We supply cabinets to server-room operators, who now send a technician whenever a hung server needs a restart.
We want a vertical rack power strip with remotely switched outlets. It hangs at the back of the cabinet and takes no rack units.

1. Outlets: 24, each switched separately over the network. Twelve take C14 plugs; twelve take either a C14 or a C20 plug (IEC 60320).
2. Plug forces: 10 to 50 N to withdraw a C14, 15 to 60 N for a C20. Any outlet withstands a 100 N push.
3. Supply: single phase, 200 to 240 V, 16 A in total, with a breaker upstream. It must reach a C19 socket 2.5 m away.
4. Size: at most 1,100 mm long, 60 mm wide and 75 mm deep, including whatever hooks into the cabinet but not the cord.
5. Mass: at most 4.5 kg with cord.
6. Hanging: by the back or by either side, on two keyholes 622.3 mm apart (entry 13 mm, slot 7 mm, sheet 2 mm).
7. Service: one person with a screwdriver replaces the control electronics under power, pulling them straight out by 50 mm at most. Outlets keep their state, and no live part can be touched.
8. Local use: a colour screen, keys, two network and two serial RJ45 ports, two USB-C ports, and an on/off lamp for each outlet.
9. Metering: total voltage, current and energy. Figures for single outlets only if the cost allows.
10. Own consumption: at most 5 W.
11. Environment: indoors, still air, 0 to 60 °C, IP20.
12. Earthing: at most 0.1 ohm from the plug's earth pin to any metal that can be touched.
13. Volume and cost: 10,000 a year, at a factory cost of EUR 190 or less.
14. Maker: an enclosure and electronics shop. Its moulding machines take parts up to 250 mm long. Final assembly is by hand, without soldering or welding.

The designer's answer:

**What the strip has to carry**

At 230 V and 16 A the strip passes 3.7 kW. Any one outlet may draw most of that, so I size every live piece on the C20 path for 16 A. The mechanical loads come from plugs: 60 N outward, the most a C20 may need, and 100 N inward. Hanging is mild, since 4.5 kg is 44 N.

**One row of outlets, with the electronics in the middle**

Two rows would shorten the strip. With their short sides across, a C13 recess and a combination recess with three 1.5 mm walls take 21 + 25.6 + 4.5 = 51.1 mm. A 60 mm body with 4.45 mm of wall and closing lap on each side has 51.1 mm inside. Nothing is left for snaps or lamps, so I choose one row in a body 52 mm wide.

The 250 mm moulding limit rules out one long outlet strip. A block of eight outlets would fit at 211 mm, but three such blocks cannot balance round a central module, and the mould doubles in size. Six blocks of four, each 109 mm long, come from one mould. Each alternates C13 and combination outlets at a pitch of 25.5 mm, with 2.2 mm between recesses. The module sits in the middle, so line and neutral divide to three blocks on each side.

**Where the switching goes**

A central relay bank, four abreast in one layer, adds six rows of 24 mm. That is 144 mm on a 1,000 mm body, over the limit, and it needs 24 switched wires. I put four relays behind each block instead.

Ordinary relays need about 0.4 W each to stay closed, or 9.6 W for 24. Latching relays need only a pulse, and they hold their state when the controller is out.

The relay height sets the depth. Counted from the front, the block's back lies at 17.6 mm, the relay board ends at 31.2 mm and the 15.8 mm relays end at 47.0 mm. Wires of 3.4 mm, a 0.5 mm liner, 0.3 mm of play and the 1.8 mm back wall bring the body to 53 mm.

**Two plug types in one recess**

C20 blades lie at right angles to C14 blades, so each pole of a combination outlet has two forks. The forks are 0.7 mm phosphor bronze, blanked and formed on a multi-slide. A 2 mm blade spreads each leaf by 0.65 mm. For the 3.6 mm wide C14 fork, bending stiffness over the leaf and its root bend gives 11,300 × 0.65 / (354 + 395) = 10 N a leaf. The 6 mm C20 fork gives about 15 N. One of its leaves is slotted so that a C14 blade can pass.

At a friction of 0.3, six leaves hold a C14 with 18 N and a C20 with 27 N. Moulded ribs also grip the plug shrouds.

**Copper instead of board tracks**

A 2 oz track is 0.07 mm thick. To match a 4.8 × 0.8 mm bar it would have to be 55 mm wide, more than the body. Stamped copper therefore carries the current: a neutral rail, an earth rail and a line bar in each block, and a line contact for each outlet. Its tightest sections are the 3 × 0.8 mm solder pins, at 16 / 2.4 = 6.7 A/mm² over 3 mm of length. Only short, wide copper areas on the board join these pins to the relays.

The forks are laser-welded to their bars and the set is then tinned. One crimped 2.5 mm² harness for each pole pushes onto 6.3 mm tabs, so final assembly needs no soldering. The cord's line and neutral would still need it if they went straight into the mains board, so a two-pole screw terminal block clamps them there.

**A body that closes on its own laps**

Folded steel is the alternative. The screw heads must be flush because the strip also hangs by its sides, and an M2.5 countersunk head is 1.55 mm deep. Sheet of 1.6 mm round a 210 mm perimeter weighs 2.6 kg before windows. Two aluminium extrusions weigh about 1.2 kg, and the difference would use up most of the margin to the mass limit.

The front profile has tongues that slide inside the base with 0.15 mm a side. They thicken to 2.5 mm where they are tapped. Both profiles are sawn, machined and powder coated, with laps and earth points masked. Steel caps from a progressive die close the ends. The cord end leans back 30 degrees, which turns the cord toward the front.

**Holding the blocks**

Each block is flame-retardant polycarbonate and snaps into a 104 × 42 mm window with eight tongues. A tongue bends 0.7 mm over about 7.1 mm, a strain of 1.5 × 1.2 × 0.7 / 7.1² = 2.5 %, which polycarbonate stands for a snap made once. A 60 N pull on one outlet puts up to about 30 N on each of the two tongues beside it. Whether the barbs hold that must still be worked out.

Push on the contacts goes through the bars to a moulded cover, then to the relay board and its four screws. The cover's walls also screen live parts from the side mounting holes that lie beside a block.

**A module that comes out live**

A moulded bay is screwed into the front profile, with the mains board beneath its floor. The module carries the screen, keys, ports and controller. Two captive screws hold it, and two cut corners let it in one way only. Its plug meets a socket that floats 0.8 mm, with long earth and ground pins.

The gap round that socket stays under 4 mm, too narrow for a finger but not for a slim screwdriver, and the mains board lies beneath. A skirt on the bay's floor therefore surrounds the socket and ends 0.15 mm above the board. Inside the skirt the board carries extra-low voltage only; its mains terminals sit at the other end.

**Bought parts**

Relays, display, jacks, switches, cord with plug, strain relief, terminals and screws are bought. The cord is 3 m long.

**Order of assembly**

1. Make up the blocks in the electronics shop: fit the welded contacts, light pipes and cover, screw on the relay board and solder the line tails to it.
2. Slide the bay into the front profile and screw it, then snap in the blocks.
3. Push on the harnesses from the open back and plug in the data ribbon.
4. Line the base and connect the cord and the earth leads.
5. Close the body, then fit the caps, the buttons and the module.
6. Test earth and insulation, calibrate, and switch every outlet.

**Check against the brief**

1. Outlets: met, 12 of each kind, each with its own relay.
2. Plug forces: to be tested. The forks alone give 18 N and 27 N; the ribs add an unmeasured amount. The 100 N push is also to be tested.
3. Supply: the 3 m cord meets the reach. Plug, terminals and relays are rated 250 V or more. Temperature rise at 16 A is to be tested.
4. Size: met, at 1,000 × 52 × 66.7 mm over keys and buttons, or 57.2 mm wide with the buttons on a side.
5. Mass: estimated at about 3 kg, to be weighed.
6. Hanging: met. The buttons sit 622.3 mm apart on the back, and tapped holes on each side give the same span. Neck 6.4 mm, head 12 mm, 2.7 mm for the sheet.
7. Service: the pull is met. The plug clears the front after 19.1 mm, and the skirt round the bay socket keeps a screwdriver from the live parts of the mains board. But the captive screws' inserts open below toward insulated mains wires; their bosses must be closed.
8. Local use: met for screen, keys and ports. Each lamp has its light pipe, but the LEDs aren't in the model yet.
9. Metering: totals only. One set of sensors instead of 24 serves the cost, but isn't drawn yet.
10. Consumption: estimated at 4 W, to be tested.
11. Environment: the openings suit IP20; running at 60 °C is to be tested. A PVC cord of 1.5 mm² carries 16 A at 30 °C but about half that at 60 °C, so heat-resistant insulation and the core size must be settled first.
12. Earthing: to be tested. The cord takes 0.0175 × 3 / 1.5 = 0.035 ohm and about 1.2 m of harness 0.008 ohm, which leaves 0.057 ohm for the joints. The captive screws end in plastic, unearthed: a miss. They and the bay screws, which bear on paint, need an earth path.
13. Cost: not costed. One block mould, shared contacts and total metering serve it.
14. Maker: met. The longest moulding is 185 mm. The blocks arrive soldered, and final assembly needs neither soldering nor welding.

Some weak spots stay open. In a combination outlet the C14 fork grips only 1.4 mm of the blade's 4 mm width, because the C20 fork needs the room; its heating must be measured, and the forks reshaped if too hot. Even with an extra post behind it, the supply board may bend an estimated 0.6 mm when a receptacle goes on at 80 N; it needs closer support at the tabs. The module has no vents, so its heat at 60 °C must be worked out. The strip has no breaker of its own and relies on the one upstream.

design.py (build123d, millimetres) builds the pieces and their assembly, and ends with product, the parts list, where each made piece names the folder of its shop programs. Its other words: bodies: what moves as one, the first standing still; joins: how the copies of a body hold; joints: a tree, each at 0 in the pose drawn; after: joints that move first; holds_by: the pair that keeps a setting, or hand, or load; stops: copies that meet at the end of a range; cables: drawn only; order: each copy with the way it comes from, and how far; show: about six seconds of the product at work; stands: false if it is held, hung or bolted down; mounted: what a wall, door or bench holds; comes_out: pulls right out; yearly: how many are made in a year; spec: the ratings, loads, sizes and flows of such a product; tools: tool points with their payload. Part 1 of 2:

FILE: design.py
"""Vertical switched rack PDU: 24 outlets in six blocks and a hot-swap network module, 230 V 16 A."""
from math import cos, radians, sin, tan

from build123d import *


# Housing. z = 0 is the face for the profiles, caps, blocks, bay and module.
LENGTH, WIDTH, DEPTH, WALL = 1000, 52, 53, 1.8
END, INSIDE, FLOOR = LENGTH / 2, WIDTH / 2 - WALL, WALL - DEPTH
SEAM = -15
TONGUE, LAP, SIDE_PLAY = 2, 12, 0.15  # the face's tongues inside the base
RIB, RIB_Z = 2.65, -19.2  # each tongue thickens where it is tapped
THROAT = INSIDE - TONGUE
SLIP = 0.35  # a side, where the bay and the caps slide into the coated profiles
SLANT, SLANT_DROP = 30, 40  # the cord end leans back from the toe
BROW_X = -END + SLANT_DROP * tan(radians(SLANT))
SLOPE = Pos(BROW_X, 0, 0) * Rot(0, SLANT, 0)  # frame of the slanted end: x inward, z up the slope
LAP_Z, LAP_SCREWS = -22.5, (-467, -66, 467)
SCREW_D, SCREW_CLEAR, SCREW_HEAD = 2.5, 2.9, 5.6  # ISO 10642 M2.5
BUTTON_SPAN, BUTTON_SHIFT = 622.3, 28  # rack keyholes 14 U apart, at two heights
SIDE_MOUNTS = [s * BUTTON_SPAN / 2 + t * BUTTON_SHIFT for s in (-1, 1) for t in (-1, 1)]
BACK_SHIFT = 39.5  # brings both back buttons between relays
BACK_MOUNTS = [s * BUTTON_SPAN / 2 + BACK_SHIFT for s in (-1, 1)]
BUTTON_HEAD, BUTTON_NECK, BUTTON_THREAD = (12, 2.5), (6.4, 2.7), (4, 4.5)  # diameter and length
BUTTON_SLOT = (1.2, 1.2)  # for a screwdriver
FACE_Z = DEPTH + BUTTON_HEAD[1] + BUTTON_NECK[1]
BOND_AT = (-450, -10)
STUD_AT, FACE_STUD_AT = (-450, 8), (-440, -7.5)  # earth studs in the floor and in the face's far wall
END_STUD_AT, CORD_STUD_AT = (10, -22), (-10, -32)  # earth studs in the caps, across and down
STUD_D, WASHER_T, RING_T, NUT_H = 4, 0.8, 0.8, 4
CLINCH = {4: (5.4, 7.9), 5: (6.4, 8.7)}  # shank and body of the self-clinching nuts
WINDOW_R, DRAFT, ROOT_R = 3, 0.5, 0.4
LINER_T, LINER_X, LINER_H, LINER_R, LINER_HOLE = 0.5, (-425, 485), 24.1, 1, 9

# End caps
CAP_T, CAP_R, CAP_FLANGE, CAP_PLAY, COLLAR_H = 1.5, 1.2, 11, 0.3, 1
CAP_HALF = INSIDE - SLIP - CAP_T - CAP_R
CAP_SCREW, CAP_SCREW_Z = 6.5, -33.5
CAP_EAR = (-6, SEAM + TONGUE + CAP_PLAY)  # ears close the corners over the tongues
CAP_CHEEK = (SEAM - LAP - 0.5, FLOOR + CAP_PLAY)
CORD_EAR, CORD_CHEEK, CORD_CHEEK_SCREW = (-6.5, -13.5), (-31.5, -43), -35.5  # down the slope
CORD_TOP_SCREW, TOE_GAP = 8, 2.5
CORD_D, CORD_AT, RELIEF_D, RELIEF_FLATS = 7.6, -16.5, 15.9, 14  # the standard 5/8 in hole of a strain relief bushing
CORD_SIDE_SCREW = (SLOPE * Pos(CAP_SCREW, 0, CORD_CHEEK_SCREW)).position
CAP_SIDE_SCREWS = [(CORD_SIDE_SCREW.X, CORD_SIDE_SCREW.Z), (END - CAP_SCREW, CAP_SCREW_Z)]
CAP_TOP_SCREWS = (BROW_X + CORD_TOP_SCREW, END - CAP_SCREW)
CORD_TOP_END = CAP_TOP_SCREWS[0] + 5

# Outlet blocks
MODULE_X, BLOCK_FIRST, BLOCK_PITCH, BLOCK_Y = 50, 155, 115.5, 0.6
BLOCKS = sorted(MODULE_X + s * (BLOCK_FIRST + k * BLOCK_PITCH) for s in (-1, 1) for k in range(3))
FLANGE, BLOCK_WINDOW, BLOCK_WALL = (109, 44.6, 2), (104, 42), 1.5
OUTLET_PITCH, OUTLET_SHIFT = 25.5, -1.25
STATIONS = [(k - 1.5) * OUTLET_PITCH for k in range(4)]
OUTLETS = [x + OUTLET_SHIFT for x in STATIONS]  # C13, combination, C13, combination
CORE, CORE_H, CORE_CHAMFER = (15.8, 23), 18, 4  # IEC 60320 C13
C14_RECESS, C14_CHAMFER, C20_RECESS = (21, 29), 5, (25.6, 33.6)  # room for the shrouds of C14 and C20 plugs
C14_POLES, C14_EARTH, C14_BLADE = 14, 4, (4, 2)  # IEC 60320 C14
C20_POLES, C20_EARTH, C20_BLADE = 13, 8, (2, 6)  # IEC 60320 C20
RECESS_Z = FLANGE[2] - CORE_H
BLOCK_BACK = RECESS_Z - 1.6
LATCHES, LATCH_W, LATCH_H, LATCH_T = [x - 2 for x in OUTLETS], 14, 13, 1.2
LATCH_Y, LATCH_FRAME, BARB = BLOCK_WINDOW[1] / 2 - 0.1, 3, 0.7
BARB_Z, BARB_RAMP = -WALL - 0.3, 0.2  # the barb's ramp goes under the thickest coated face
GRIP_R, GRIP_H, GRIP_LEAD, GRIP_X = 1.1, 5, 4, (-4.5, 2)  # grip ribs
C14_GRIP, C20_GRIP = 24.6, 32.8  # over the crests: in a C14 shroud 24.25 wide inside, on a C20 shroud 33 wide outside
PLAY = 0.15  # a side, where a moulding places another piece
PIPES, PIPE_Y, PIPE_T, LENS_W, PIPE_W = [x + 8.5 for x in OUTLETS], 19.6, 2, 3.6, 5.6
LABEL, LABEL_Y = (FLANGE[0], 3.3, 0.2), -23.5
BOARD_T, POST_D, POST_PILOT, BOARD_HOLE = 1.6, 5.8, 2.4, 3.2
RELAY_BOARD_X, RELAY_BOARD_W, RELAY_BOARD_Z = (-47.5, 49.3), 41.2, -29.6  # z of its upper side
UNDER_RELAY_BOARD = RELAY_BOARD_Z - BOARD_T
RELAY, RELAYS = (10, 24, 15.8), [(x + 6, -5) for x in OUTLETS]
POSTS = [(x - 10.5, y) for x in OUTLETS[1::2] for y in (-8.5, 14)]
BUS_HEADERS = [(-37, 13.5), (43, 13.5)]

# Contacts, z = 0 on the block's back: a spring fork for each blade, welded to a copper bar
FORK_T, FORK_R, FORK_BASE, FORK_L, FORK_TIP = 0.7, 1.4, 0.8, 10, 0.8  # base, leaf and tip are the flats between the bends
FORK_LEAN, FORK_FLARE = 8.1, 41
C14_FORK_W, C20_FORK_W, FORK_SLOT, FORK_SLOT_Z = 3.6, 6, 2.5, 3.5
C14_FORK_X = (-C14_EARTH / 2, 0.4)  # in a C13 outlet, and beside the C20 fork of a combination outlet
POLES = [Pos(0, C14_POLES / 2), Rot(0, 0, 180), Pos(0, -C14_POLES / 2)]  # neutral, earth, line
POCKET_W, POCKET_R = 5.7, 0.65  # room for a fork to open
BARRIER_Y, BARRIER_H, BARRIER_L = (2.25, 4.4), 3, 98  # ribs between the poles
BAR_T, BAR_R, BAR_SIDE = 0.8, 0.8, BARRIER_Y[1] + PLAY
EARTH_W, NEUTRAL_W, RAIL_END, LEG_X, LEG_WAIST = 2 * (BARRIER_Y[0] - PLAY), 6, 41.5, 51, 3
NEUTRAL_Y = BAR_SIDE + NEUTRAL_W / 2
TAB_W, TAB_L, TAB_HOLE, TAB_HOLE_AT, TAB_Z = 6.3, 8, 1.65, 4.5, -33  # IEC 61210 tab 6.3 x 0.8
LEG_L = BLOCK_BACK - LEG_WAIST - TAB_Z + TAB_L
FOOT_X, FOOT_W, TAIL_X, TAIL_Y = (-5.2, 2.3), 3.8, (-5.2, 0), -3.4
TAIL_L, PIN_X, PIN_W, PIN_L = BLOCK_BACK - RELAY_BOARD_Z, -3, 3, 3
TAILS, PIN_SLOT = [(x + PIN_X, TAIL_Y - C14_POLES / 2) for x in OUTLETS], (PIN_W + 0.8, 1.2)
LINE_BAR_Y, LINE_BAR_H, LINE_TAB_X = -18.8, 4.8, -45.5
LINE_PINS = [LINE_TAB_X + 1.5] + [x + 1.5 for x, _ in RELAYS]
FLAG, BARREL_D, BARREL_L, BARREL_Z = (8.6, 4.4, 10), 5.6, 12, -10.2  # the harness's receptacles
COVER_L, COVER_T, COVER_Z, COVER_WALL = 99.4, 1.6, BLOCK_BACK - BARRIER_H - PLAY, (17, PIPE_Y - PIPE_T / 2 - PLAY)
COVER_SKIRT, SLEEVE_D, SLEEVE_BORE = 4.5, 8.6, 6.2

# Network module
FASCIA, FASCIA_WALL, PANEL, PANEL_DEPTH = (185, 50, 8), 2, (178, 46), 0.3
PANEL_Z = FASCIA[2] - PANEL_DEPTH
CEILING = PANEL_Z - FASCIA_WALL
MODULE_SCREWS, SEAT_Z, CAPTIVE_THREAD = (-84.5, 84.5), 5, 4.2
JACK, JACKS = 16.4, [(x, y) for x in (-58, -33) for y in (-8.25, 8.25)]
USB, USBS, RESET_AT = (8.9, 3.2), [(-7.5, -13), (-7.5, 13)], (1.5, 13)  # USB-C
RESET_BORE, RESET_TUBE = 1.6, (4.2, 12.2)  # ends 0.5 over the switch
SCREEN_X, SCREEN, PANE, DISPLAY, GASKET_T = 27, (29, 31), (33, 35, 1), (35, 37, 2.5), 1
KEYS, KEY_D, KEY_TRAVEL = [(x, y) for x in (54.7, 69.3) for y in (-7.7, 7.7)], 12.6, 0.3
KEY_SEAT = CEILING - 0.4  # the flange stands clear of the fascia, so that no key is held down
CONTROLLER_Z = -8.5  # upper side of the controller board
DISPLAY_HEADER = (31, 13)
SWITCH_H, SWITCH_BODY, PLUNGER_D = 13, 3.6, 3.5
BOSSES, BOSS_D, BOSS_HOLE = [(x, y) for x in (-45.5, -18, 47.6) for y in (-15, 15)], 4.8, 2.4
BAY_X, BAY_HALF, BAY_KEY = (-72.5, 77.5), 20.5, 8  # two cut corners key the module
CASE_PLAY, CASE_WALL, CASE_BOTTOM = 0.3, 1.5, -13.8
BAY_WALL, BAY_FLOOR, BAY_RIM = 1.6, -16.2, (-93, 90)
BAY_SCREWS, BAY_SCREW_Z = (-89, 75), -8.5
BAY_PILOT = (2, 9)
SUPPLY_X, SUPPLY_W, SUPPLY_Z = (-74, 57), 42, -26.3
SUPPLY_POSTS = [(-68, 6), (20, 10.5), (52, -15), (52, 15)]
SUPPLY_REST = (-43, -16)  # a post without a screw backs the board where the line and neutral receptacles are pushed on
MATE_X, MATE_PLUG, MATE_SOCKET = 44, (8.6, 15.2, 9), (5.2, 10.6, 13.2)
TERMINAL_X, TERMINAL_Y = -67, {"N": -15.8, "L": -8.3}
CORD_TERMINAL, CORD_PITCH, CORD_ENTRY = (10, 15, 12), 7.5, 4  # the cores enter 4 below the board
SUPPLY_TABS, SUPPLY_TAB_H = {"N": (-55, -15.8, 0), "L": (-31.4, -10.5, 90), "PE": (52.5, 0, 90)}, 13  # x, y and turn
SUPPLY_HEADERS = [(9, 16.5), (38, 16.5)]

COIL_AT, COIL_R, COIL_TURNS = (-607, -79), 56, 5.5
PLUG, PLUG_AT, BOOT_L = (43, 33, 25), (-458, -142, 12.5), 31

BOTTOM = (Align.CENTER, Align.CENTER, Align.MIN)
TOP = (Align.CENTER, Align.CENTER, Align.MAX)


def on_sides(points, inset=0):
    """Places on both side walls for (x, z) points, z pointing out of the wall."""
    return [Pos(x, s * (WIDTH / 2 - inset), z) * Rot(-90 * s, 0, 0) for x, z in points for s in (-1, 1)]


LAP_SCREW_PLACES = on_sides([(x, LAP_Z) for x in LAP_SCREWS])
SIDE_MOUNT_PLACES = on_sides([(x, LAP_Z) for x in SIDE_MOUNTS])
CAP_SIDE_PLACES = on_sides(CAP_SIDE_SCREWS)
CAP_TOP_PLACES = [Pos(x, 0, 0) for x in CAP_TOP_SCREWS]
BAY_SCREW_PLACES = on_sides([(MODULE_X + x, BAY_SCREW_Z) for x in BAY_SCREWS])
FACE_STUD_PLACE = on_sides([FACE_STUD_AT])[1]
END_STUD_PLACE = Pos(CAP_T, *END_STUD_AT) * Rot(0, 90, 0)
CORD_STUD_PLACE = SLOPE * Pos(CAP_T, *CORD_STUD_AT) * Rot(0, 90, 0)


def face_section():
    with BuildSketch() as section:
        half = [(WIDTH / 2, 0), (WIDTH / 2, SEAM), (INSIDE - SIDE_PLAY, SEAM), (INSIDE - SIDE_PLAY, SEAM - LAP), (INSIDE - RIB, SEAM - LAP),
                (INSIDE - RIB, RIB_Z), (THROAT, RIB_Z + RIB - TONGUE), (THROAT, SEAM + TONGUE), (INSIDE, SEAM + TONGUE), (INSIDE, -WALL)]
        Polygon(*[(-y, z) for y, z in half], *half[::-1], align=None)
        fillet(section.vertices().group_by(Axis.Y)[-1], 0.8)
        fillet([v for v in section.vertices() if abs(v.X) > INSIDE and v.Y < -WALL or v.Y < RIB_Z - 1], 0.5)
    return section.sketch


def base_section():
    with BuildSketch() as section:
        half = [(WIDTH / 2, -DEPTH), (WIDTH / 2, SEAM), (INSIDE, SEAM), (INSIDE, FLOOR)]
        Polygon(*half, *[(-y, z) for y, z in half[::-1]], align=None)
        fillet(section.vertices().group_by(Axis.Y)[0], 0.8)
        fillet([v for v in section.vertices() if abs(v.X) > INSIDE + 1 and v.Y > SEAM - 1], 0.5)
    return section.sketch


def bay_outline(grow=0):
    """The bay's mouth, or an outline parallel to it."""
    (left, right), half = BAY_X, BAY_HALF
    with BuildSketch() as outline:
        Polygon((left, -half), (right - BAY_KEY, -half), (right, BAY_KEY - half), (right, half - BAY_KEY), (right - BAY_KEY, half), (left, half), align=None)
        fillet(outline.vertices(), WINDOW_R)
        if grow:
            offset(amount=grow)
    return outline.sketch


def make_face():
    with BuildPart() as face:
        extrude(Plane.YZ * face_section(), END, both=True)
        split(bisect_by=Plane(SLOPE * Plane.YZ.location))
        with BuildSketch():
            with Locations([(x, BLOCK_Y) for x in BLOCKS]):
                RectangleRounded(*BLOCK_WINDOW, WINDOW_R)
            with Locations((MODULE_X, 0)):
                add(bay_outline())
            with Locations([(MODULE_X + x, 0) for x in MODULE_SCREWS]):
                Circle(3.4 / 2)
            with Locations(BOND_AT):
                Circle(CLINCH[5][0] / 2)
        extrude(amount=-WALL, mode=Mode.SUBTRACT)
        with Locations(CAP_TOP_PLACES + BAY_SCREW_PLACES):
            CounterSinkHole(SCREW_CLEAR / 2, SCREW_HEAD / 2, WALL, 90)
        with Locations(LAP_SCREW_PLACES):
            Hole(SCREW_D / 2, WALL + RIB)
        with Locations(SIDE_MOUNT_PLACES):  # M4, to hang the strip by either side
            Hole(BUTTON_THREAD[0] / 2, WALL + RIB)
        with Locations(FACE_STUD_PLACE):
            Hole(STUD_D / 2, WALL)
    return face.part


def make_base():
    with BuildPart() as base:
        extrude(Plane.YZ * base_section(), END, both=True)
        split(bisect_by=Plane(SLOPE * Plane.YZ.location))
        with Locations(LAP_SCREW_PLACES + CAP_SIDE_PLACES):
            CounterSinkHole(SCREW_CLEAR / 2, SCREW_HEAD / 2, WALL, 90)
        with Locations(SIDE_MOUNT_PLACES):
            CounterSinkHole(4.5 / 2, SCREW_HEAD / 2, WALL, 90)
        with Locations([(x, 0, FLOOR) for x in BACK_MOUNTS]):
            Hole(CLINCH[4][0] / 2, WALL)
        with Locations((*STUD_AT, FLOOR)):
            Hole(STUD_D / 2, WALL)
    return base.part


def collar():
    """A drawn and tapped collar, standing on the inner side of a cap's flange."""
    with BuildPart() as ring:
        Cylinder((SCREW_D + CAP_T) / 2, COLLAR_H, align=TOP)
    return ring.part


def cap_cheeks(top, bottom):
    """The two side flanges of a cap whose plate lies on x = 0 and whose inside is +x."""
    mid = INSIDE - SLIP - CAP_T / 2
    with BuildPart() as cheeks:
        with BuildSketch(Plane.XY.offset(bottom)):
            with BuildLine():
                FilletPolyline((CAP_FLANGE, -mid), (CAP_T / 2, -mid), (CAP_T / 2, mid), (CAP_FLANGE, mid), radius=CAP_R + CAP_T / 2)
            trace(line_width=CAP_T)
        extrude(amount=top - bottom, dir=(0, 0, 1))
    return cheeks.part


def make_end_cap():
    with BuildPart() as cap:
        with BuildSketch(Plane.XZ):
            with BuildLine():
                FilletPolyline((CAP_FLANGE, -WALL - CAP_T / 2), (CAP_T / 2, -WALL - CAP_T / 2), (CAP_T / 2, CAP_CHEEK[1]), radius=CAP_R + CAP_T / 2)
            trace(line_width=CAP_T)
        extrude(amount=CAP_HALF, both=True)
        with Locations((CAP_T / 2, 0, CAP_EAR[0])):
            Box(CAP_T, 2 * (INSIDE - CAP_PLAY), CAP_EAR[0] - CAP_EAR[1], align=TOP)
        add(cap_cheeks(*CAP_CHEEK))
        with Locations(Pos(CAP_SCREW, 0, 0), *on_sides([(CAP_SCREW, CAP_SCREW_Z)], SLIP)), Locations((0, 0, -WALL - CAP_T)):
            add(collar())
            Hole(SCREW_D / 2, CAP_T)
        with Locations(END_STUD_PLACE):
            Hole(STUD_D / 2, CAP_T)
    return cap.part


def make_cord_cap():
    lean, half = radians(SLANT), CAP_T / 2
    top = -WALL - half
    brow = BROW_X + half / cos(lean) + top * tan(lean)
    toe = -SLANT_DROP - half * tan(lean / 2)
    with BuildPart() as cap:
        with BuildSketch(Plane.XZ):
            with BuildLine():
                FilletPolyline((CORD_TOP_END, top), (brow, top), (half - END, toe), (half - END, CAP_CHEEK[1]), radius=CAP_R + half)
            trace(line_width=CAP_T)
        extrude(amount=CAP_HALF, both=True)
        with Locations((half - END, 0, CAP_CHEEK[1])):
            Box(CAP_T, 2 * (INSIDE - CAP_PLAY), -SLANT_DROP - TOE_GAP - CAP_CHEEK[1], align=BOTTOM)
        with Locations(SLOPE):
            add(cap_cheeks(*CORD_CHEEK))
            with Locations((half, 0, CORD_EAR[0])):
                Box(CAP_T, 2 * (INSIDE - CAP_PLAY), CORD_EAR[0] - CORD_EAR[1], align=TOP)
        with BuildSketch(Plane(SLOPE * Pos(0, 0, CORD_AT) * Plane.YZ.location)):
            Circle(RELIEF_D / 2)
            Rectangle(RELIEF_FLATS, RELIEF_D, mode=Mode.INTERSECT)
        extrude(amount=CAP_T, mode=Mode.SUBTRACT)
        with Locations(CAP_TOP_PLACES[0], *on_sides(CAP_SIDE_SCREWS[:1], SLIP)), Locations((0, 0, -WALL - CAP_T)):
            add(collar())
            Hole(SCREW_D / 2, CAP_T)
        with Locations(CORD_STUD_PLACE):
            Hole(STUD_D / 2, CAP_T)
    return cap.part


def make_liner():
    side, low = INSIDE - LINER_T / 2, FLOOR + LINER_T / 2
    with BuildPart() as liner:
        with BuildSketch(Plane.YZ.offset(LINER_X[0])):
            with BuildLine():
                FilletPolyline((-side, FLOOR + LINER_H), (-side, low), (side, low), (side, FLOOR + LINER_H), radius=LINER_R + LINER_T / 2)
            trace(line_width=LINER_T)
        extrude(amount=LINER_X[1] - LINER_X[0], dir=(1, 0, 0))
        with Locations([(x, 0, FLOOR) for x in BACK_MOUNTS]):
            Hole(LINER_HOLE / 2, 1)
    return liner.part


def make_button():
    with BuildPart() as button:
        Cylinder(BUTTON_THREAD[0] / 2, BUTTON_THREAD[1], align=TOP)
        Cylinder(BUTTON_NECK[0] / 2, BUTTON_NECK[1], align=BOTTOM)
        with Locations((0, 0, BUTTON_NECK[1])):
            Cylinder(BUTTON_HEAD[0] / 2, BUTTON_HEAD[1], align=BOTTOM)
        fillet(button.edges().filter_by(GeomType.CIRCLE).group_by(SortBy.RADIUS)[-1], 0.5)
        with Locations((0, 0, FACE_Z - DEPTH)):
            Box(BUTTON_HEAD[0], *BUTTON_SLOT, align=TOP, mode=Mode.SUBTRACT)
    return button.part


def c13_outline(size, corner, radius):
    with BuildSketch() as outline:
        Rectangle(*size)
        chamfer(outline.vertices().group_by(Axis.X)[-1], corner)
        fillet(outline.vertices(), radius)
    return outline.sketch


def grip_rib():
    """A half-sunk round rib with a long lead-in."""
    with BuildPart() as rib:
        Cone(GRIP_R, GRIP_R - 0.05, GRIP_H, align=BOTTOM)
        with Locations((0, 0, GRIP_H)):
            Cone(GRIP_R - 0.05, 0.1, GRIP_LEAD, align=BOTTOM)
    return rib.part

def outlet(combination):
    """One outlet, earth toward +x: its cup, the room to take out for the plug's shroud, and the room for contacts and blades."""
    size, rib = C20_RECESS if combination else C14_RECESS, grip_rib()
    with BuildSketch() as mouth:
        RectangleRounded(*size, 2) if combination else add(c13_outline(size, C14_CHAMFER, 3))
    with BuildPart() as cup:
        extrude(offset(mouth.sketch, BLOCK_WALL, mode=Mode.PRIVATE), -BLOCK_BACK, dir=(0, 0, -1), taper=DRAFT)
    with BuildPart() as recess:
        extrude(Pos(0, 0, FLANGE[2]) * mouth.sketch, CORE_H, dir=(0, 0, -1), taper=DRAFT)
        extrude(Pos(0, 0, RECESS_Z) * c13_outline(CORE, CORE_CHAMFER, 1.5), CORE_H, dir=(0, 0, 1), taper=DRAFT, mode=Mode.SUBTRACT)
        fillet(recess.edges().group_by(Axis.Z)[0], ROOT_R)
        rows = [C14_GRIP / 2 - GRIP_R] + [C20_GRIP / 2 + GRIP_R] * combination  # on the core's flanks, and on the wide recess's walls
        with Locations([(x, s * y, RECESS_Z) for x in GRIP_X for y in rows for s in (-1, 1)]):
            add(rib, mode=Mode.SUBTRACT)
    poles = [(1, C14_POLES / 2, C20_POLES / 2), (1, -C14_POLES / 2, -C20_POLES / 2), (-1, 0, 0)]
    with BuildPart() as hollows:
        pockets = [  # for the C14 forks, the C20 forks and the C20 blades
            ([(way * (C14_FORK_X[1] - 0.9), y) for way, y, _ in poles], (C14_FORK_W + 2.6, POCKET_W)),
            ([(-way * C20_EARTH / 2, y) for way, y, _ in poles], (POCKET_W, C20_FORK_W + 0.6)),
            ([(-C20_EARTH / 2, y) for _, _, y in poles[:2]], (C20_BLADE[0] + 0.6, C20_BLADE[1] + 0.6))]
        for places, room in pockets:
            with BuildSketch(Plane.XY.offset(BLOCK_BACK - BARRIER_H)), Locations(places):
                RectangleRounded(*room, POCKET_R)
            extrude(amount=BARRIER_H - BLOCK_BACK, taper=DRAFT)
        with BuildSketch(Plane.XY.offset(BLOCK_BACK)), Locations((5.2, 6.2), (5.2, -6.2), (-5.2, 0)):  # coring
            Circle(1.5)
        extrude(amount=-BLOCK_BACK, taper=DRAFT)
        for way, y14, y20 in poles:
            slots = [(C14_EARTH, y14, C14_BLADE)] + [(C20_EARTH, y20, C20_BLADE)] * combination
            for earth, y, blade in slots:
                with BuildSketch(Plane.XY.offset(0)), Locations((-way * earth / 2, y)):
                    Rectangle(blade[0] + 0.3, blade[1] + 0.3)
                extrude(amount=FLANGE[2], taper=-6)
    return cup.part, recess.part, hollows.part


def latch():
    """A snap tongue in its frame on the block's +y side."""
    inner, tongue = LATCH_Y - LATCH_T, LATCH_W - 2 * (LATCH_FRAME + LATCH_T)
    with BuildPart() as tab:
        with BuildSketch(Plane.YZ):
            Polygon((inner - 0.1, 0), (inner, -LATCH_H), (LATCH_Y, -LATCH_H), (LATCH_Y, 0), align=None)
        extrude(amount=LATCH_W / 2, both=True)
        with BuildSketch(Plane.XZ):
            Rectangle(LATCH_W - 2 * LATCH_FRAME, LATCH_H - LATCH_FRAME, align=(Align.CENTER, Align.MAX))
            with Locations((0, BARB_Z)):
                Rectangle(tongue, LATCH_H, align=(Align.CENTER, Align.MAX), mode=Mode.SUBTRACT)
        extrude(amount=-WIDTH, mode=Mode.SUBTRACT)
        tip = BLOCK_WINDOW[1] / 2 + BARB
        with BuildSketch(Plane.YZ):
            Polygon((LATCH_Y, BARB_Z), (LATCH_Y, BARB_Z - 3.5), (tip, BARB_Z - 0.8), (tip, BARB_Z - BARB_RAMP), align=None)
        extrude(amount=tongue / 2, both=True)
    return tab.part


def make_outlet_block():
    kinds = [outlet(False), outlet(True)] * 2
    tab, rib = latch(), grip_rib()
    with BuildPart() as block:
        with BuildSketch():
            RectangleRounded(*FLANGE[:2], 1.5)
        extrude(amount=FLANGE[2])
        chamfer(block.edges().group_by(Axis.Z)[-1], 0.4)
        with BuildSketch(Plane.XY.offset(BLOCK_BACK)), Locations([(0, s * sum(BARRIER_Y) / 2) for s in (-1, 1)]):
            Rectangle(BARRIER_L, BARRIER_Y[1] - BARRIER_Y[0])
        extrude(amount=-BARRIER_H)
        with Locations([Pos(s * (BLOCK_WINDOW[0] / 2 - GRIP_R), y) * Rot(180, 0, 0) for s in (-1, 1) for y in (-8, 8)]):
            add(rib)  # crushed on the window's ends
        for feature, mode in enumerate((Mode.ADD, Mode.SUBTRACT, Mode.SUBTRACT)):
            add([Pos(x, 0) * kind[feature] for x, kind in zip(OUTLETS, kinds)], mode=mode)
        with Locations([Pos(x, 0) * Rot(0, 0, turn) for x in LATCHES for turn in (0, 180)]):
            add(tab)
        with Locations([(x, PIPE_Y) for x in PIPES]):
            Box(LENS_W + 2 * PLAY, PIPE_T + 2 * PLAY, FLANGE[2], align=BOTTOM, mode=Mode.SUBTRACT)
        with Locations([(*at, BLOCK_BACK) for at in POSTS]):
            add(post(TAIL_L, POST_D, POST_PILOT))
    return block.part


def post(length, d, pilot):
    """A hollow screw post that hangs from z = 0."""
    taper = length * tan(radians(DRAFT))
    with BuildPart() as pillar:
        Cone(d / 2, d / 2 + taper, length, align=TOP)
        Cylinder(d / 2 + 1, 1, align=BOTTOM)
        fillet(pillar.edges().filter_by(GeomType.CIRCLE).sort_by(SortBy.RADIUS)[1], ROOT_R)
        split(bisect_by=Plane.XY, keep=Keep.BOTTOM)
        Cone(pilot / 2 + taper / 2, pilot / 2 - taper / 2, length, align=TOP, mode=Mode.SUBTRACT)
    return pillar.part


def fork(width):
    """Two facing leaves on a flat base: they lean in until their noses are 0.7 apart, then flare. A blade bends each by 0.65."""
    radius = FORK_R + FORK_T / 2
    knee, crown = (radius * tan(radians(angle / 2)) for angle in (90 + FORK_LEAN, FORK_FLARE))
    heel = Vector(FORK_BASE / 2 + knee, FORK_T / 2)
    nose = heel + Vector(0, knee + FORK_L + crown).rotate(Axis.Z, FORK_LEAN)
    tip = nose + Vector(0, crown + FORK_TIP).rotate(Axis.Z, FORK_LEAN - FORK_FLARE)
    with BuildPart() as spring:
        with BuildSketch(Plane.YZ):
            with BuildLine():
                FilletPolyline(*[(-p.X, p.Y) for p in (tip, nose, heel)], heel, nose, tip, radius=radius)
            trace(line_width=FORK_T)
        extrude(amount=width / 2, both=True)
    return spring.part


def make_c14_fork():
    """10 N a leaf."""
    return fork(C14_FORK_W)


def make_c20_fork():
    """15 N a leaf. The +y leaf is slotted, to let a C14 blade pass."""
    plain = fork(C20_FORK_W)
    with BuildPart() as spring:
        add(plain)
        with Locations((0, 0, FORK_SLOT_Z)):
            Box(FORK_SLOT, POCKET_W, CORE_H, align=(Align.CENTER, Align.MIN, Align.MIN), mode=Mode.SUBTRACT)
    return spring.part


def tab_outline(length, root=TAB_W):
    """A quick-connect tab that hangs from the origin, with the hole that its receptacle latches in."""
    half = [(root / 2, 0)] + [(TAB_W / 2, -LEG_WAIST)] * (root < TAB_W) + [(TAB_W / 2, 1 - length), (TAB_W / 2 - 1, -length)]
    with BuildSketch() as tab:
        Polygon(*[(-x, y) for x, y in half], *half[::-1], align=None)
        with Locations((0, TAB_HOLE_AT - length)):
            Circle(TAB_HOLE / 2, mode=Mode.SUBTRACT)
    return tab.sketch


def make_contact_rail(width):
    """Lies on the block's back; its leg passes the relay board's end and ends in a tab."""
    tab = tab_outline(LEG_L, width)
    with BuildPart() as rail:
        with BuildSketch(Plane.XZ):
            with BuildLine():
                FilletPolyline((RAIL_END, -BAR_T / 2), (-LEG_X, -BAR_T / 2), (-LEG_X, -LEG_WAIST), radius=BAR_R + BAR_T / 2)
            trace(line_width=BAR_T)
        extrude(amount=width / 2, both=True)
        with BuildSketch(Plane.YZ.offset(-LEG_X)), Locations((0, -LEG_WAIST)):
            add(tab)
        extrude(amount=BAR_T / 2, both=True)
    return rail.part


def make_line_contact():
    """A foot for one outlet's line forks, and a tail that is soldered into the relay board."""
    inner, radius = C14_POLES / 2 - BAR_SIDE, BAR_R + BAR_T / 2
    with BuildPart() as contact:
        with BuildSketch(Plane.YZ.offset(TAIL_X[0])):
            with BuildLine():
                FilletPolyline((inner, -BAR_T / 2), (TAIL_Y, -BAR_T / 2), (TAIL_Y, -TAIL_L), radius=radius)
            trace(line_width=BAR_T)
        extrude(amount=TAIL_X[1] - TAIL_X[0], dir=(1, 0, 0))
        with Locations((FOOT_X[0], inner)):
            Box(FOOT_X[1] - FOOT_X[0], FOOT_W, BAR_T, align=(Align.MIN, Align.MAX, Align.MAX))
        with Locations((PIN_X, TAIL_Y, -TAIL_L)):
            Box(PIN_W, BAR_T, PIN_L, align=TOP)
    return contact.part


def make_line_bar():
    """Lies flat, y toward the board: carries the line from its tab to a pin beside each relay."""
    tab = tab_outline(TAB_L)
    with BuildPart() as bar:
        with BuildSketch():
            with Locations((LINE_TAB_X - TAB_W / 2, 0)):
                Rectangle(LINE_PINS[-1] + PIN_W - LINE_TAB_X + TAB_W / 2, LINE_BAR_H, align=(Align.MIN, Align.MAX))
            with Locations([(x, PIN_L / 2) for x in LINE_PINS]):
                Rectangle(PIN_W, PIN_L)
            with Locations((LINE_TAB_X, -LINE_BAR_H)):
                add(tab)
        extrude(amount=BAR_T / 2, both=True)
    return bar.part


def make_contact_cover():
    """Stands on the relay board round the posts and takes a plug's push on the bars. Its walls shut off the side mounting holes from bare metal."""
    inner, outer = COVER_WALL
    ridge = BLOCK_BACK - BAR_T - PLAY - COVER_Z
    with BuildPart() as cover:
        with BuildSketch(Plane.XY.offset(COVER_Z)):
            with Locations((0, -outer)):
                Rectangle(COVER_L, outer + PIPE_Y, align=(Align.CENTER, Align.MIN))  # ends short of the lap screws' tips
            with Locations([(x, PIPE_Y + PLAY) for x in PIPES]):
                Rectangle(PIPE_W + 2 * PLAY, PIPE_T + 4 * PLAY, mode=Mode.SUBTRACT)
            with Locations([(x + sum(TAIL_X) / 2, TAILS[0][1]) for x in OUTLETS]):
                Rectangle(TAIL_X[1] - TAIL_X[0] + 2 * PLAY, BAR_T + 2 * PLAY, mode=Mode.SUBTRACT)
        extrude(amount=-COVER_T)
        with BuildSketch(Plane.XY.offset(COVER_Z)) as walls, Locations([(0, s * (inner + outer) / 2) for s in (-1, 1)]):
            Rectangle(COVER_L, outer - inner)
        extrude(amount=BARRIER_H - ROOT_R)
        extrude(Pos(0, 0, -COVER_T) * walls.sketch, COVER_SKIRT, dir=(0, 0, -1), taper=DRAFT)
        with Locations((0, 0, COVER_Z), (0, C14_POLES / 2, COVER_Z)):
            Box(COVER_L - 2, COVER_T - 0.4, ridge, align=BOTTOM)
        with Locations([(x + sum(FOOT_X) / 2, -C14_POLES / 2, COVER_Z) for x in OUTLETS]):
            Box(FOOT_X[1] - FOOT_X[0], COVER_T - 0.4, ridge, align=BOTTOM)
        with Locations([(*at, RELAY_BOARD_Z) for at in POSTS]):
            Cone(SLEEVE_D / 2 - 0.15, SLEEVE_D / 2 - 0.05, COVER_Z - RELAY_BOARD_Z, align=BOTTOM)
            Cone(SLEEVE_BORE / 2, SLEEVE_BORE / 2 + 0.12, TAIL_L, align=BOTTOM, mode=Mode.SUBTRACT)
    return cover.part


def make_light_pipe():
    """Lies flat, y along the light; the fork stands astride the LEDs."""
    with BuildPart() as pipe:
        with BuildSketch() as outline:
            with Locations((0, RELAY_BOARD_Z)):
                Rectangle(LENS_W, FLANGE[2] + 1 - RELAY_BOARD_Z, align=(Align.CENTER, Align.MIN))
                fillet(outline.vertices().group_by(Axis.Y)[-1], 0.9)
                Rectangle(PIPE_W, -PLAY - RELAY_BOARD_Z, align=(Align.CENTER, Align.MIN))
                Rectangle(LENS_W, 2, mode=Mode.SUBTRACT)
        extrude(amount=PIPE_T / 2, both=True)
    return pipe.part


def make_label():
    with BuildPart() as label:
        with BuildSketch():
            RectangleRounded(*LABEL[:2], 0.5)
        extrude(amount=LABEL[2])
    return label.part


def make_relay_board():
    with BuildPart() as board:
        with BuildSketch():
            with Locations((sum(RELAY_BOARD_X) / 2, 0)):
                RectangleRounded(RELAY_BOARD_X[1] - RELAY_BOARD_X[0], RELAY_BOARD_W, 1)
            with Locations(POSTS):
                Circle(BOARD_HOLE / 2, mode=Mode.SUBTRACT)
            with Locations(TAILS, [(x, LINE_BAR_Y) for x in LINE_PINS]):
                SlotOverall(*PIN_SLOT, mode=Mode.SUBTRACT)
        extrude(amount=BOARD_T)
    return board.part


def make_supply_board():
    with BuildPart() as board:
        with BuildSketch():
            with Locations((sum(SUPPLY_X) / 2, 0)):
                RectangleRounded(SUPPLY_X[1] - SUPPLY_X[0], SUPPLY_W, 2)
            with Locations(SUPPLY_POSTS):
                Circle(BOARD_HOLE / 2, mode=Mode.SUBTRACT)
        extrude(amount=BOARD_T)
    return board.part


def make_controller_board():
    outline = bay_outline(-CASE_PLAY - CASE_WALL - 0.4)
    with BuildPart() as board:
        with BuildSketch():
            add(outline)
            with Locations(BOSSES):
                Circle(BOSS_HOLE / 2, mode=Mode.SUBTRACT)
        extrude(amount=BOARD_T)
    return board.part


def make_bay():
    mouth, outside = Pos(0, 0, -WALL) * bay_outline(), Pos(0, 0, -WALL) * bay_outline(BAY_WALL)
    pillar = post(BAY_FLOOR - BAY_WALL - SUPPLY_Z, POST_D, POST_PILOT)
    with BuildPart() as bay:
        with BuildSketch(Plane.XY.offset(-WALL)), Locations((sum(BAY_RIM) / 2, 0)):
            RectangleRounded(BAY_RIM[1] - BAY_RIM[0], 2 * (BAY_HALF + BAY_WALL), 1)
        extrude(amount=-BAY_WALL)
        extrude(outside, BAY_WALL - BAY_FLOOR - WALL, dir=(0, 0, -1), taper=DRAFT)
        with BuildSketch(Plane.XY.offset(-WALL)), Locations([(x, s * (INSIDE - SLIP - 4.3)) for x in BAY_SCREWS for s in (-1, 1)]):
            Rectangle(5.6, 8.6)  # lugs for the side screws
        extrude(amount=BAY_SCREW_Z + WALL - 2.8, taper=DRAFT)
        with Locations([(x, s * (INSIDE - SLIP - 3.8), -WALL) for x in BAY_SCREWS for s in (-1, 1)]):
            Box(2.6, 4.6, 3, align=TOP, mode=Mode.SUBTRACT)
        with Locations(on_sides([(x, BAY_SCREW_Z) for x in BAY_SCREWS])):
            Hole(BAY_PILOT[0] / 2, BAY_PILOT[1])
        extrude(mouth, -BAY_FLOOR - WALL, dir=(0, 0, -1), taper=DRAFT, mode=Mode.SUBTRACT)
        fillet(bay.edges(Select.LAST).group_by(Axis.Z)[0], ROOT_R)
        with Locations([(x, 0, -WALL) for x in MODULE_SCREWS]):
            Cone(4, 4.1, 6, align=TOP)
            Hole(2, 6)
        with Locations([(*at, BAY_FLOOR - BAY_WALL) for at in (*SUPPLY_POSTS, SUPPLY_REST)]):
            add(pillar)
        mate = [side + 1.6 for side in MATE_PLUG[:2]]
        with BuildSketch(Plane.XY.offset(BAY_FLOOR - BAY_WALL)), Locations((MATE_X, 0)):  # a skirt keeps tools off the supply board
            Rectangle(*[side + 2 * BAY_WALL for side in mate])
        extrude(amount=SUPPLY_Z + PLAY - BAY_FLOOR + BAY_WALL, taper=DRAFT)
        with BuildSketch(Plane.XY.offset(BAY_FLOOR)), Locations((MATE_X, 0)):
            Rectangle(*mate)
        extrude(amount=SUPPLY_Z - BAY_FLOOR, taper=DRAFT, mode=Mode.SUBTRACT)
    return bay.part


def make_fascia(captive_hole=3):
    boss, guide = post(CEILING - CONTROLLER_Z, BOSS_D, 1.8), post(RESET_TUBE[1], RESET_TUBE[0], RESET_BORE)
    with BuildPart() as fascia:
        with BuildSketch():
            RectangleRounded(*FASCIA[:2], 3)
        extrude(amount=FASCIA[2], taper=1)
        fillet(fascia.edges().group_by(Axis.Z)[-1], 0.8)
        with BuildSketch():
            RectangleRounded(FASCIA[0] - 2 * FASCIA_WALL, FASCIA[1] - 2 * FASCIA_WALL, 1)
        extrude(amount=CEILING, taper=1, mode=Mode.SUBTRACT)
        with Locations([(x, 0) for x in MODULE_SCREWS]):  # wells of the captive screws, tapped M3 in the floor
            Cone(4.2, 4.4, CEILING, align=BOTTOM)
            Cone(2, 1.9, SEAT_Z - 2, align=BOTTOM, mode=Mode.SUBTRACT)
            with Locations((0, 0, FASCIA[2])):
                CounterBoreHole(captive_hole / 2, 3.1, FASCIA[2] - SEAT_Z)
        with Locations([(*at, CEILING) for at in BOSSES]):
            add(boss)
        with Locations((*RESET_AT, CEILING)):  # leads a paper clip to the reset switch
            add(guide)
        with Locations([(SCREEN_X + s * (DISPLAY[0] / 2 + 0.8), 0, CEILING) for s in (-1, 1)]):  # ribs that place the display
            Box(1.2, 10, 2.5, align=TOP)
        with BuildSketch(Plane.XY.offset(PANEL_Z)):
            RectangleRounded(*PANEL, 4)
        extrude(amount=PANEL_DEPTH, mode=Mode.SUBTRACT)
        with BuildSketch(Plane.XY.offset(PANEL_Z)), Locations((SCREEN_X, 0)):
            RectangleRounded(PANE[0] + 0.3, PANE[1] + 0.3, 1)
        extrude(amount=-PANE[2], mode=Mode.SUBTRACT)
        with BuildSketch(Plane.XY.offset(PANEL_Z)):
            with Locations([(x, 0) for x, _ in JACKS[::2]]):
                Rectangle(JACK + 0.6, 2 * JACKS[1][1] + JACK + 0.6)
            with Locations(USBS):
                SlotOverall(USB[0] + 0.6, USB[1] + 0.6)
            with Locations(RESET_AT):
                Circle(RESET_BORE / 2 - 0.1)
            with Locations((SCREEN_X, 0)):
                Rectangle(*SCREEN)
            with Locations(KEYS):
                Circle(KEY_D / 2 + 0.3)
        extrude(amount=-FASCIA_WALL, mode=Mode.SUBTRACT)
    return fascia.part


def make_module_case():
    rim, floor = 0.2, CASE_BOTTOM + CASE_WALL
    outside, inside = Pos(0, 0, rim) * bay_outline(-CASE_PLAY), Pos(0, 0, rim + CASE_WALL) * bay_outline(-CASE_PLAY - CASE_WALL)
    with BuildPart() as case:
        with BuildSketch(Plane.XY.offset(rim)):
            RectangleRounded(2 * MODULE_SCREWS[1] - 10, FASCIA[1] - 2 * FASCIA_WALL - 0.6, 2)
        extrude(amount=CASE_WALL)
        extrude(outside, rim - CASE_BOTTOM, dir=(0, 0, -1), taper=DRAFT)
        chamfer(case.faces().sort_by(Axis.Z)[0].edges(), 0.8)  # leads into the bay
        extrude(inside, rim + CASE_WALL - floor, dir=(0, 0, -1), taper=DRAFT, mode=Mode.SUBTRACT)
        fillet(case.edges(Select.LAST).group_by(Axis.Z)[0], ROOT_R)
        with Locations([(*at, floor) for at in BOSSES]):
            Cylinder(BOSS_D / 2, CONTROLLER_Z - BOARD_T - floor, align=BOTTOM)
            Hole(BOSS_HOLE / 2, 3)
        with Locations((MATE_X, 0, floor)):
            Box(MATE_PLUG[0] + 0.8, MATE_PLUG[1] + 0.8, CASE_WALL, align=TOP, mode=Mode.SUBTRACT)
    return case.part


def make_key():
    with BuildPart() as key:
        with Locations((0, 0, KEY_SEAT)):
            Cylinder(KEY_D / 2, FASCIA[2] + 0.5 - KEY_SEAT, align=BOTTOM)
            fillet(key.edges().sort_by(Axis.Z)[-1], 0.8)
            Cylinder(KEY_D / 2 + 0.7, 1.2, align=TOP)
        with Locations((0, 0, CONTROLLER_Z + SWITCH_H)):  # a socket that is stretched over the plunger
            Cylinder(3, 3, align=TOP)
            Cylinder(PLUNGER_D / 2 - 0.15, 3, align=TOP, mode=Mode.SUBTRACT)
    return key.part


def make_window():
    with BuildPart() as window:
        with BuildSketch():
            RectangleRounded(*PANE[:2], 1)
        extrude(amount=-PANE[2])
    return window.part


def make_display_gasket():
    """Foam tape, adhesive on both faces: it carries the display and keeps dust off it without being squeezed."""
    with BuildPart() as gasket:
        with BuildSketch():
            RectangleRounded(*DISPLAY[:2], 0.5)
            RectangleRounded(*SCREEN, 0.5, mode=Mode.SUBTRACT)
        extrude(amount=-GASKET_T)
    return gasket.part


# Bought parts. Connectors, switches and the display are drawn without their contacts and leads
def make_display():
    with BuildPart() as display:
        Box(*DISPLAY, align=TOP)
    return display.part


def make_jack():
    """RJ45: opening 11.9 x 6.8, latch slots 6.3 and 4.06 toward -x, catch 2.4 behind the face."""
    with BuildPart() as jack:
        Box(JACK, JACK, PANEL_Z - CONTROLLER_Z, align=TOP)
        corner = (Align.MAX, Align.CENTER, Align.MAX)
        for width, height, start, end in [(11.9, 6.8, 0, 8.8), (6.3, 8.4, 0, 11), (4.06, 11, 0, 11), (6.3, 11, 2.4, 11)]:
            with Locations((5.5, 0, -start)):
                Box(height, width, end - start, align=corner, mode=Mode.SUBTRACT)
    return jack.part


def make_usb_socket():
    with BuildPart() as socket:
        with BuildSketch():
            SlotOverall(*USB)
        extrude(amount=CONTROLLER_Z - PANEL_Z)
        with BuildSketch():
            SlotOverall(8.34, 2.56)
        extrude(amount=-6.2, mode=Mode.SUBTRACT)
        with Locations((0, 0, -6.2)):
            Box(6.7, 0.7, 4.5, align=BOTTOM)
    return socket.part


def make_switch():
    with BuildPart() as switch:
        Box(6, 6, SWITCH_BODY, align=BOTTOM)
        with Locations((0, 0, SWITCH_BODY)):
            Hole(PLUNGER_D / 2 + 0.05, 2.5 + KEY_TRAVEL)
    return switch.part

def make_plunger():
    with BuildPart() as plunger:
        with Locations((0, 0, SWITCH_H)):
            Cylinder(PLUNGER_D / 2, SWITCH_H - SWITCH_BODY + 2.5, align=TOP)
    return plunger.part

def make_module_plug():
    with BuildPart() as plug:
        Box(*MATE_PLUG, align=TOP)
        with Locations((0, 0, -MATE_PLUG[2])):
            Box(MATE_SOCKET[0] + 0.4, MATE_SOCKET[1] + 0.4, MATE_PLUG[2] - 2.5, align=BOTTOM, mode=Mode.SUBTRACT)
        chamfer(plug.faces().sort_by(Axis.Z)[0].inner_wires()[0].edges(), 1)
    return plug.part


def make_bay_socket():
    with BuildPart() as socket:
        Box(*MATE_SOCKET, align=BOTTOM)
        chamfer(socket.edges().group_by(Axis.Z)[-1], 0.5)
    return socket.part


def make_pan_screw(d, length, head, high, point=0.4):
    with BuildPart() as screw:
        Cylinder(d / 2, length, align=TOP)
        chamfer(screw.edges().sort_by(Axis.Z)[0], point)
        Cylinder(head / 2, high, align=BOTTOM)
        fillet(screw.edges().sort_by(Axis.Z)[-1], high / 2)
        with Locations(Pos(0, 0, high), Pos(0, 0, high) * Rot(0, 0, 90)):
            Box(head / 2, d / 4, high / 2, align=TOP, mode=Mode.SUBTRACT)
    return screw.part


def make_captive_screw():
    neck = SEAT_Z + WALL
    plain = make_pan_screw(3, neck + CAPTIVE_THREAD, 5.6, 2.4)
    with BuildPart() as screw:
        add(plain)
        Cylinder(1.5, neck, align=TOP, mode=Mode.SUBTRACT)
        Cylinder(1.15, neck, align=TOP)
    return screw.part


def make_flat_screw(length):
    with BuildPart() as screw:
        Cylinder(SCREW_D / 2, length, align=TOP)
        Cone(SCREW_D / 2, SCREW_HEAD / 2, (SCREW_HEAD - SCREW_D) / 2, align=TOP)
        with BuildSketch():
            RegularPolygon(0.75, 6, major_radius=False)
        extrude(amount=-1.1, mode=Mode.SUBTRACT)
    return screw.part


def make_ring(bore, outside, high):
    with BuildPart() as ring:
        Cylinder(outside / 2, high, align=BOTTOM)
        Hole(bore / 2)
    return ring.part


def make_insert():
    with BuildPart() as insert:
        Cylinder(2, 5, align=TOP)
        Hole(1.5)
    return insert.part


def make_clinch_nut(d):
    with BuildPart() as nut:
        Cylinder(CLINCH[d][1] / 2, 2, align=BOTTOM)
        Cylinder(CLINCH[d][0] / 2, 0.9, align=TOP)
        Hole(d / 2)
    return nut.part


def make_stud(length):
    with BuildPart() as stud:
        Cylinder(STUD_D / 2, length, align=BOTTOM)
    return stud.part


def make_nut():
    """On its captive toothed washer."""
    with BuildPart() as nut:
        with BuildSketch():
            RegularPolygon(3.5, 6, major_radius=False)
        extrude(amount=NUT_H)
        Cylinder(4.2, WASHER_T, align=BOTTOM)
        Hole(STUD_D / 2)
    return nut.part


def make_relay():
    with BuildPart() as relay:
        Box(*RELAY, align=TOP)
    return relay.part


def make_board_tab():
    tab = tab_outline(SUPPLY_TAB_H)
    with BuildPart() as terminal:
        extrude(Plane.XZ * tab, BAR_T / 2, both=True)
    return terminal.part


def make_cord_terminal():
    """Hangs from the supply board: the cord's cores enter from -x, the screws face the open back."""
    length, _, high = CORD_TERMINAL
    with BuildPart() as terminal:
        Box(*CORD_TERMINAL, align=TOP)
        with Locations([(-length / 2, s * CORD_PITCH / 2, -CORD_ENTRY) for s in (-1, 1)]):
            Box(4, 4.6, 4.4, align=(Align.MIN, Align.CENTER, Align.CENTER), mode=Mode.SUBTRACT)
        with Locations([(0, s * CORD_PITCH / 2, -high) for s in (-1, 1)]):
            Cylinder(1.9, 2, align=BOTTOM, mode=Mode.SUBTRACT)
    return terminal.part


def make_receptacle():
    with BuildPart() as flag:
        Box(*FLAG, align=TOP)
        with Locations((0, 0, BARREL_Z)):
            Cylinder(BARREL_D / 2, BARREL_L, rotation=(0, 90, 0))
        Box(TAB_W, BAR_T, TAB_L, align=TOP, mode=Mode.SUBTRACT)
    return flag.part


def make_ring_terminal():
    with BuildPart() as terminal:
        Cylinder(4, RING_T, align=BOTTOM)
        with Locations((6, 0)):
            Box(8, 4, RING_T, align=BOTTOM)
        with Locations((11, 0, 2.2)):
            Cylinder(2.2, 8, rotation=(0, 90, 0))
        Hole(4.3 / 2)
    return terminal.part


def make_strain_relief():
    """z points out of the cap; the barb lies behind the sheet."""
    with BuildPart() as relief:
        Cylinder(RELIEF_D / 2 - 0.05, 11, align=TOP)
        with Locations((0, 0, -CAP_T)):
            Cone(RELIEF_D / 2 - 0.05, RELIEF_D / 2 + 0.45, 3, align=TOP)
        Box(2 * RELIEF_D, RELIEF_FLATS - 0.1, 30, mode=Mode.INTERSECT)
        Cone(RELIEF_D / 2 + 0.8, RELIEF_D / 2, 2, align=BOTTOM)
        Hole(CORD_D / 2)
    return relief.part


def make_plug():
    """IEC 60320 C20 cord plug: recess 29 x 21; x runs from the cord to the mouth."""
    length, wide, high = PLUG
    shroud = 19
    with BuildPart() as plug:
        with BuildSketch():
            half = [(0, 12), (5, wide / 2), (11, wide / 2), (18, wide / 2 - 1.2), (length - shroud, wide / 2 - 1.2), (length - shroud, wide / 2), (length, wide / 2)]
            Polygon(*[(x, -y) for x, y in half], *half[::-1], align=None)
        extrude(amount=high / 2, both=True)
        fillet(plug.edges().filter_by(Axis.X).group_by(Axis.X)[-1], 3)
        with BuildSketch(Plane.YZ.offset(length)):
            RectangleRounded(29, 21, 2)
        extrude(amount=1 - shroud, mode=Mode.SUBTRACT)
        Cone(6, CORD_D / 2 + 0.5, BOOT_L, align=BOTTOM, rotation=(0, -90, 0))
        with Locations((length - shroud - 1, 0, high / 2)):
            Hole(2.8, 2)
    return plug.part


def make_plug_pin(length):
    with BuildPart() as pin:
        Box(length, C20_BLADE[1], C20_BLADE[0], align=(Align.MIN, Align.CENTER, Align.CENTER))
    return pin.part


def make_plug_screw():
    with BuildPart() as screw:
        Cylinder(2.6, 1.8, align=BOTTOM)
        with Locations((0, 0, 1.8)):
            Box(0.8, 6, 0.8, align=TOP, mode=Mode.SUBTRACT)
    return screw.part


# Places
FACE = Pos(0, 0, FACE_Z)
MODULE = FACE * Pos(MODULE_X, 0)
BLOCK_PLACES = [FACE * Pos(x, BLOCK_Y) for x in BLOCKS]
OVER = Rot(180, 0, 0)
ACROSS = Rot(0, 0, 90)
NEUTRAL_RAIL, EARTH_RAIL = Pos(0, NEUTRAL_Y, BLOCK_BACK), Pos(0, 0, BLOCK_BACK) * Rot(0, 0, 180)
C14_FORKS = [Pos(x, 0, BLOCK_BACK) * pole * Pos(C14_FORK_X[k % 2], 0) for pole in POLES for k, x in enumerate(OUTLETS)]
C20_FORKS = [Pos(x, 0, BLOCK_BACK) * pole * Pos(-C20_EARTH / 2, 0) * Rot(0, 0, -90) for pole in POLES for x in OUTLETS[1::2]]
BLOCK_FLAGS = {"N": Pos(-LEG_X, NEUTRAL_Y, TAB_Z) * ACROSS, "L": Pos(LINE_TAB_X, LINE_BAR_Y, UNDER_RELAY_BOARD - LINE_BAR_H), "PE": Pos(LEG_X, 0, TAB_Z) * ACROSS}
BOARD_TABS = {pole: MODULE * Pos(x, y, SUPPLY_Z - BOARD_T) * Rot(0, 0, turn) for pole, (x, y, turn) in SUPPLY_TABS.items()}
FLAGS = {pole: [at * flag for at in BLOCK_PLACES] + [BOARD_TABS[pole] * Pos(0, 0, TAB_L - SUPPLY_TAB_H)] for pole, flag in BLOCK_FLAGS.items()}
END_CAP = FACE * Pos(END, 0) * Rot(0, 0, 180)
RELIEF = FACE * SLOPE * Pos(0, 0, CORD_AT) * Rot(0, -90, 0)
STUD = FACE * Pos(*STUD_AT, FLOOR)
FACE_STUD = FACE * FACE_STUD_PLACE * Pos(0, 0, -WALL) * OVER
PANEL_STUDS = [FACE_STUD, FACE * CORD_STUD_PLACE * ACROSS, END_CAP * END_STUD_PLACE * Rot(0, 0, -90)]
CORD_RING = STUD * Pos(0, 0, WASHER_T) * Rot(0, 0, 180)  # the cord's earth lies lowest, under a nut of its own
BOND_RINGS = [STUD * Pos(0, 0, WASHER_T + NUT_H + RING_T * k) * Rot(0, 0, turn) for k, turn in enumerate((0, -90, -150), 1)]
PANEL_RINGS = [at * Pos(0, 0, WASHER_T) for at in PANEL_STUDS]

if __name__ == "__main__":
    block, contact, pipe, label = make_outlet_block(), make_line_contact(), make_light_pipe(), make_label()
    neutral_rail, earth_rail, line_bar = make_contact_rail(NEUTRAL_W), make_contact_rail(EARTH_W), make_line_bar()
    c14_fork, c20_fork, relay, board_tab, receptacle = make_c14_fork(), make_c20_fork(), make_relay(), make_board_tab(), make_receptacle()
    relay_board, button, key, jack, usb = make_relay_board(), make_button(), make_key(), make_jack(), make_usb_socket()
    switch, plunger, captive, terminal, pole_pin = make_switch(), make_plunger(), make_captive_screw(), make_ring_terminal(), make_plug_pin(12)
    housing_screw, bay_screw, insert, back_nut = make_flat_screw(5), make_flat_screw(8), make_insert(), make_clinch_nut(4)
    board_screw, case_screw = make_pan_screw(2.9, 9.5, 5.5, 2.4, 1), make_pan_screw(2.2, 13, 4.2, 1.8, 0.8)
    cover, stud, earth_washer, nut = make_contact_cover(), make_stud(10), make_ring(4.3, 8, WASHER_T), make_nut()
    pin_root = Pos(PLUG_AT) * Pos(PLUG[0] - 18, 0, 0)
    assembly = Compound(children=[
        FACE * make_face(),  # Face-1
        FACE * make_base(),  # Base-1
        FACE * make_cord_cap(),  # Cord cap-1
        END_CAP * make_end_cap(),  # End cap-1
        FACE * make_liner(),  # Liner-1
        *[FACE * at * housing_screw for at in LAP_SCREW_PLACES + CAP_SIDE_PLACES + CAP_TOP_PLACES],  # Housing screw
        *[FACE * Pos(x, 0, FLOOR) * back_nut for x in BACK_MOUNTS],  # Button nut
        *[FACE * Pos(x, 0, -DEPTH) * OVER * button for x in BACK_MOUNTS],  # Mounting button
        FACE * Pos(*BOND_AT, -WALL) * OVER * make_clinch_nut(5),  # Bonding nut-1
        FACE * Pos(*BOND_AT) * make_ring(5.3, 10, 0.6),  # Bonding washer-1
        FACE * Pos(*BOND_AT, 0.6) * make_pan_screw(5, 6, 9.5, 3.7),  # Bonding screw-1
        STUD * Pos(0, 0, -WALL) * make_stud(16),  # Main earth stud-1
        *[at * Pos(0, 0, -sheet) * stud for at, sheet in zip(PANEL_STUDS, (WALL, CAP_T, CAP_T))],  # Earth stud
        *[at * earth_washer for at in (*PANEL_STUDS, STUD)],  # Earth washer
        *[at * terminal for at in (*PANEL_RINGS, CORD_RING, *BOND_RINGS)],  # Earth ring terminal
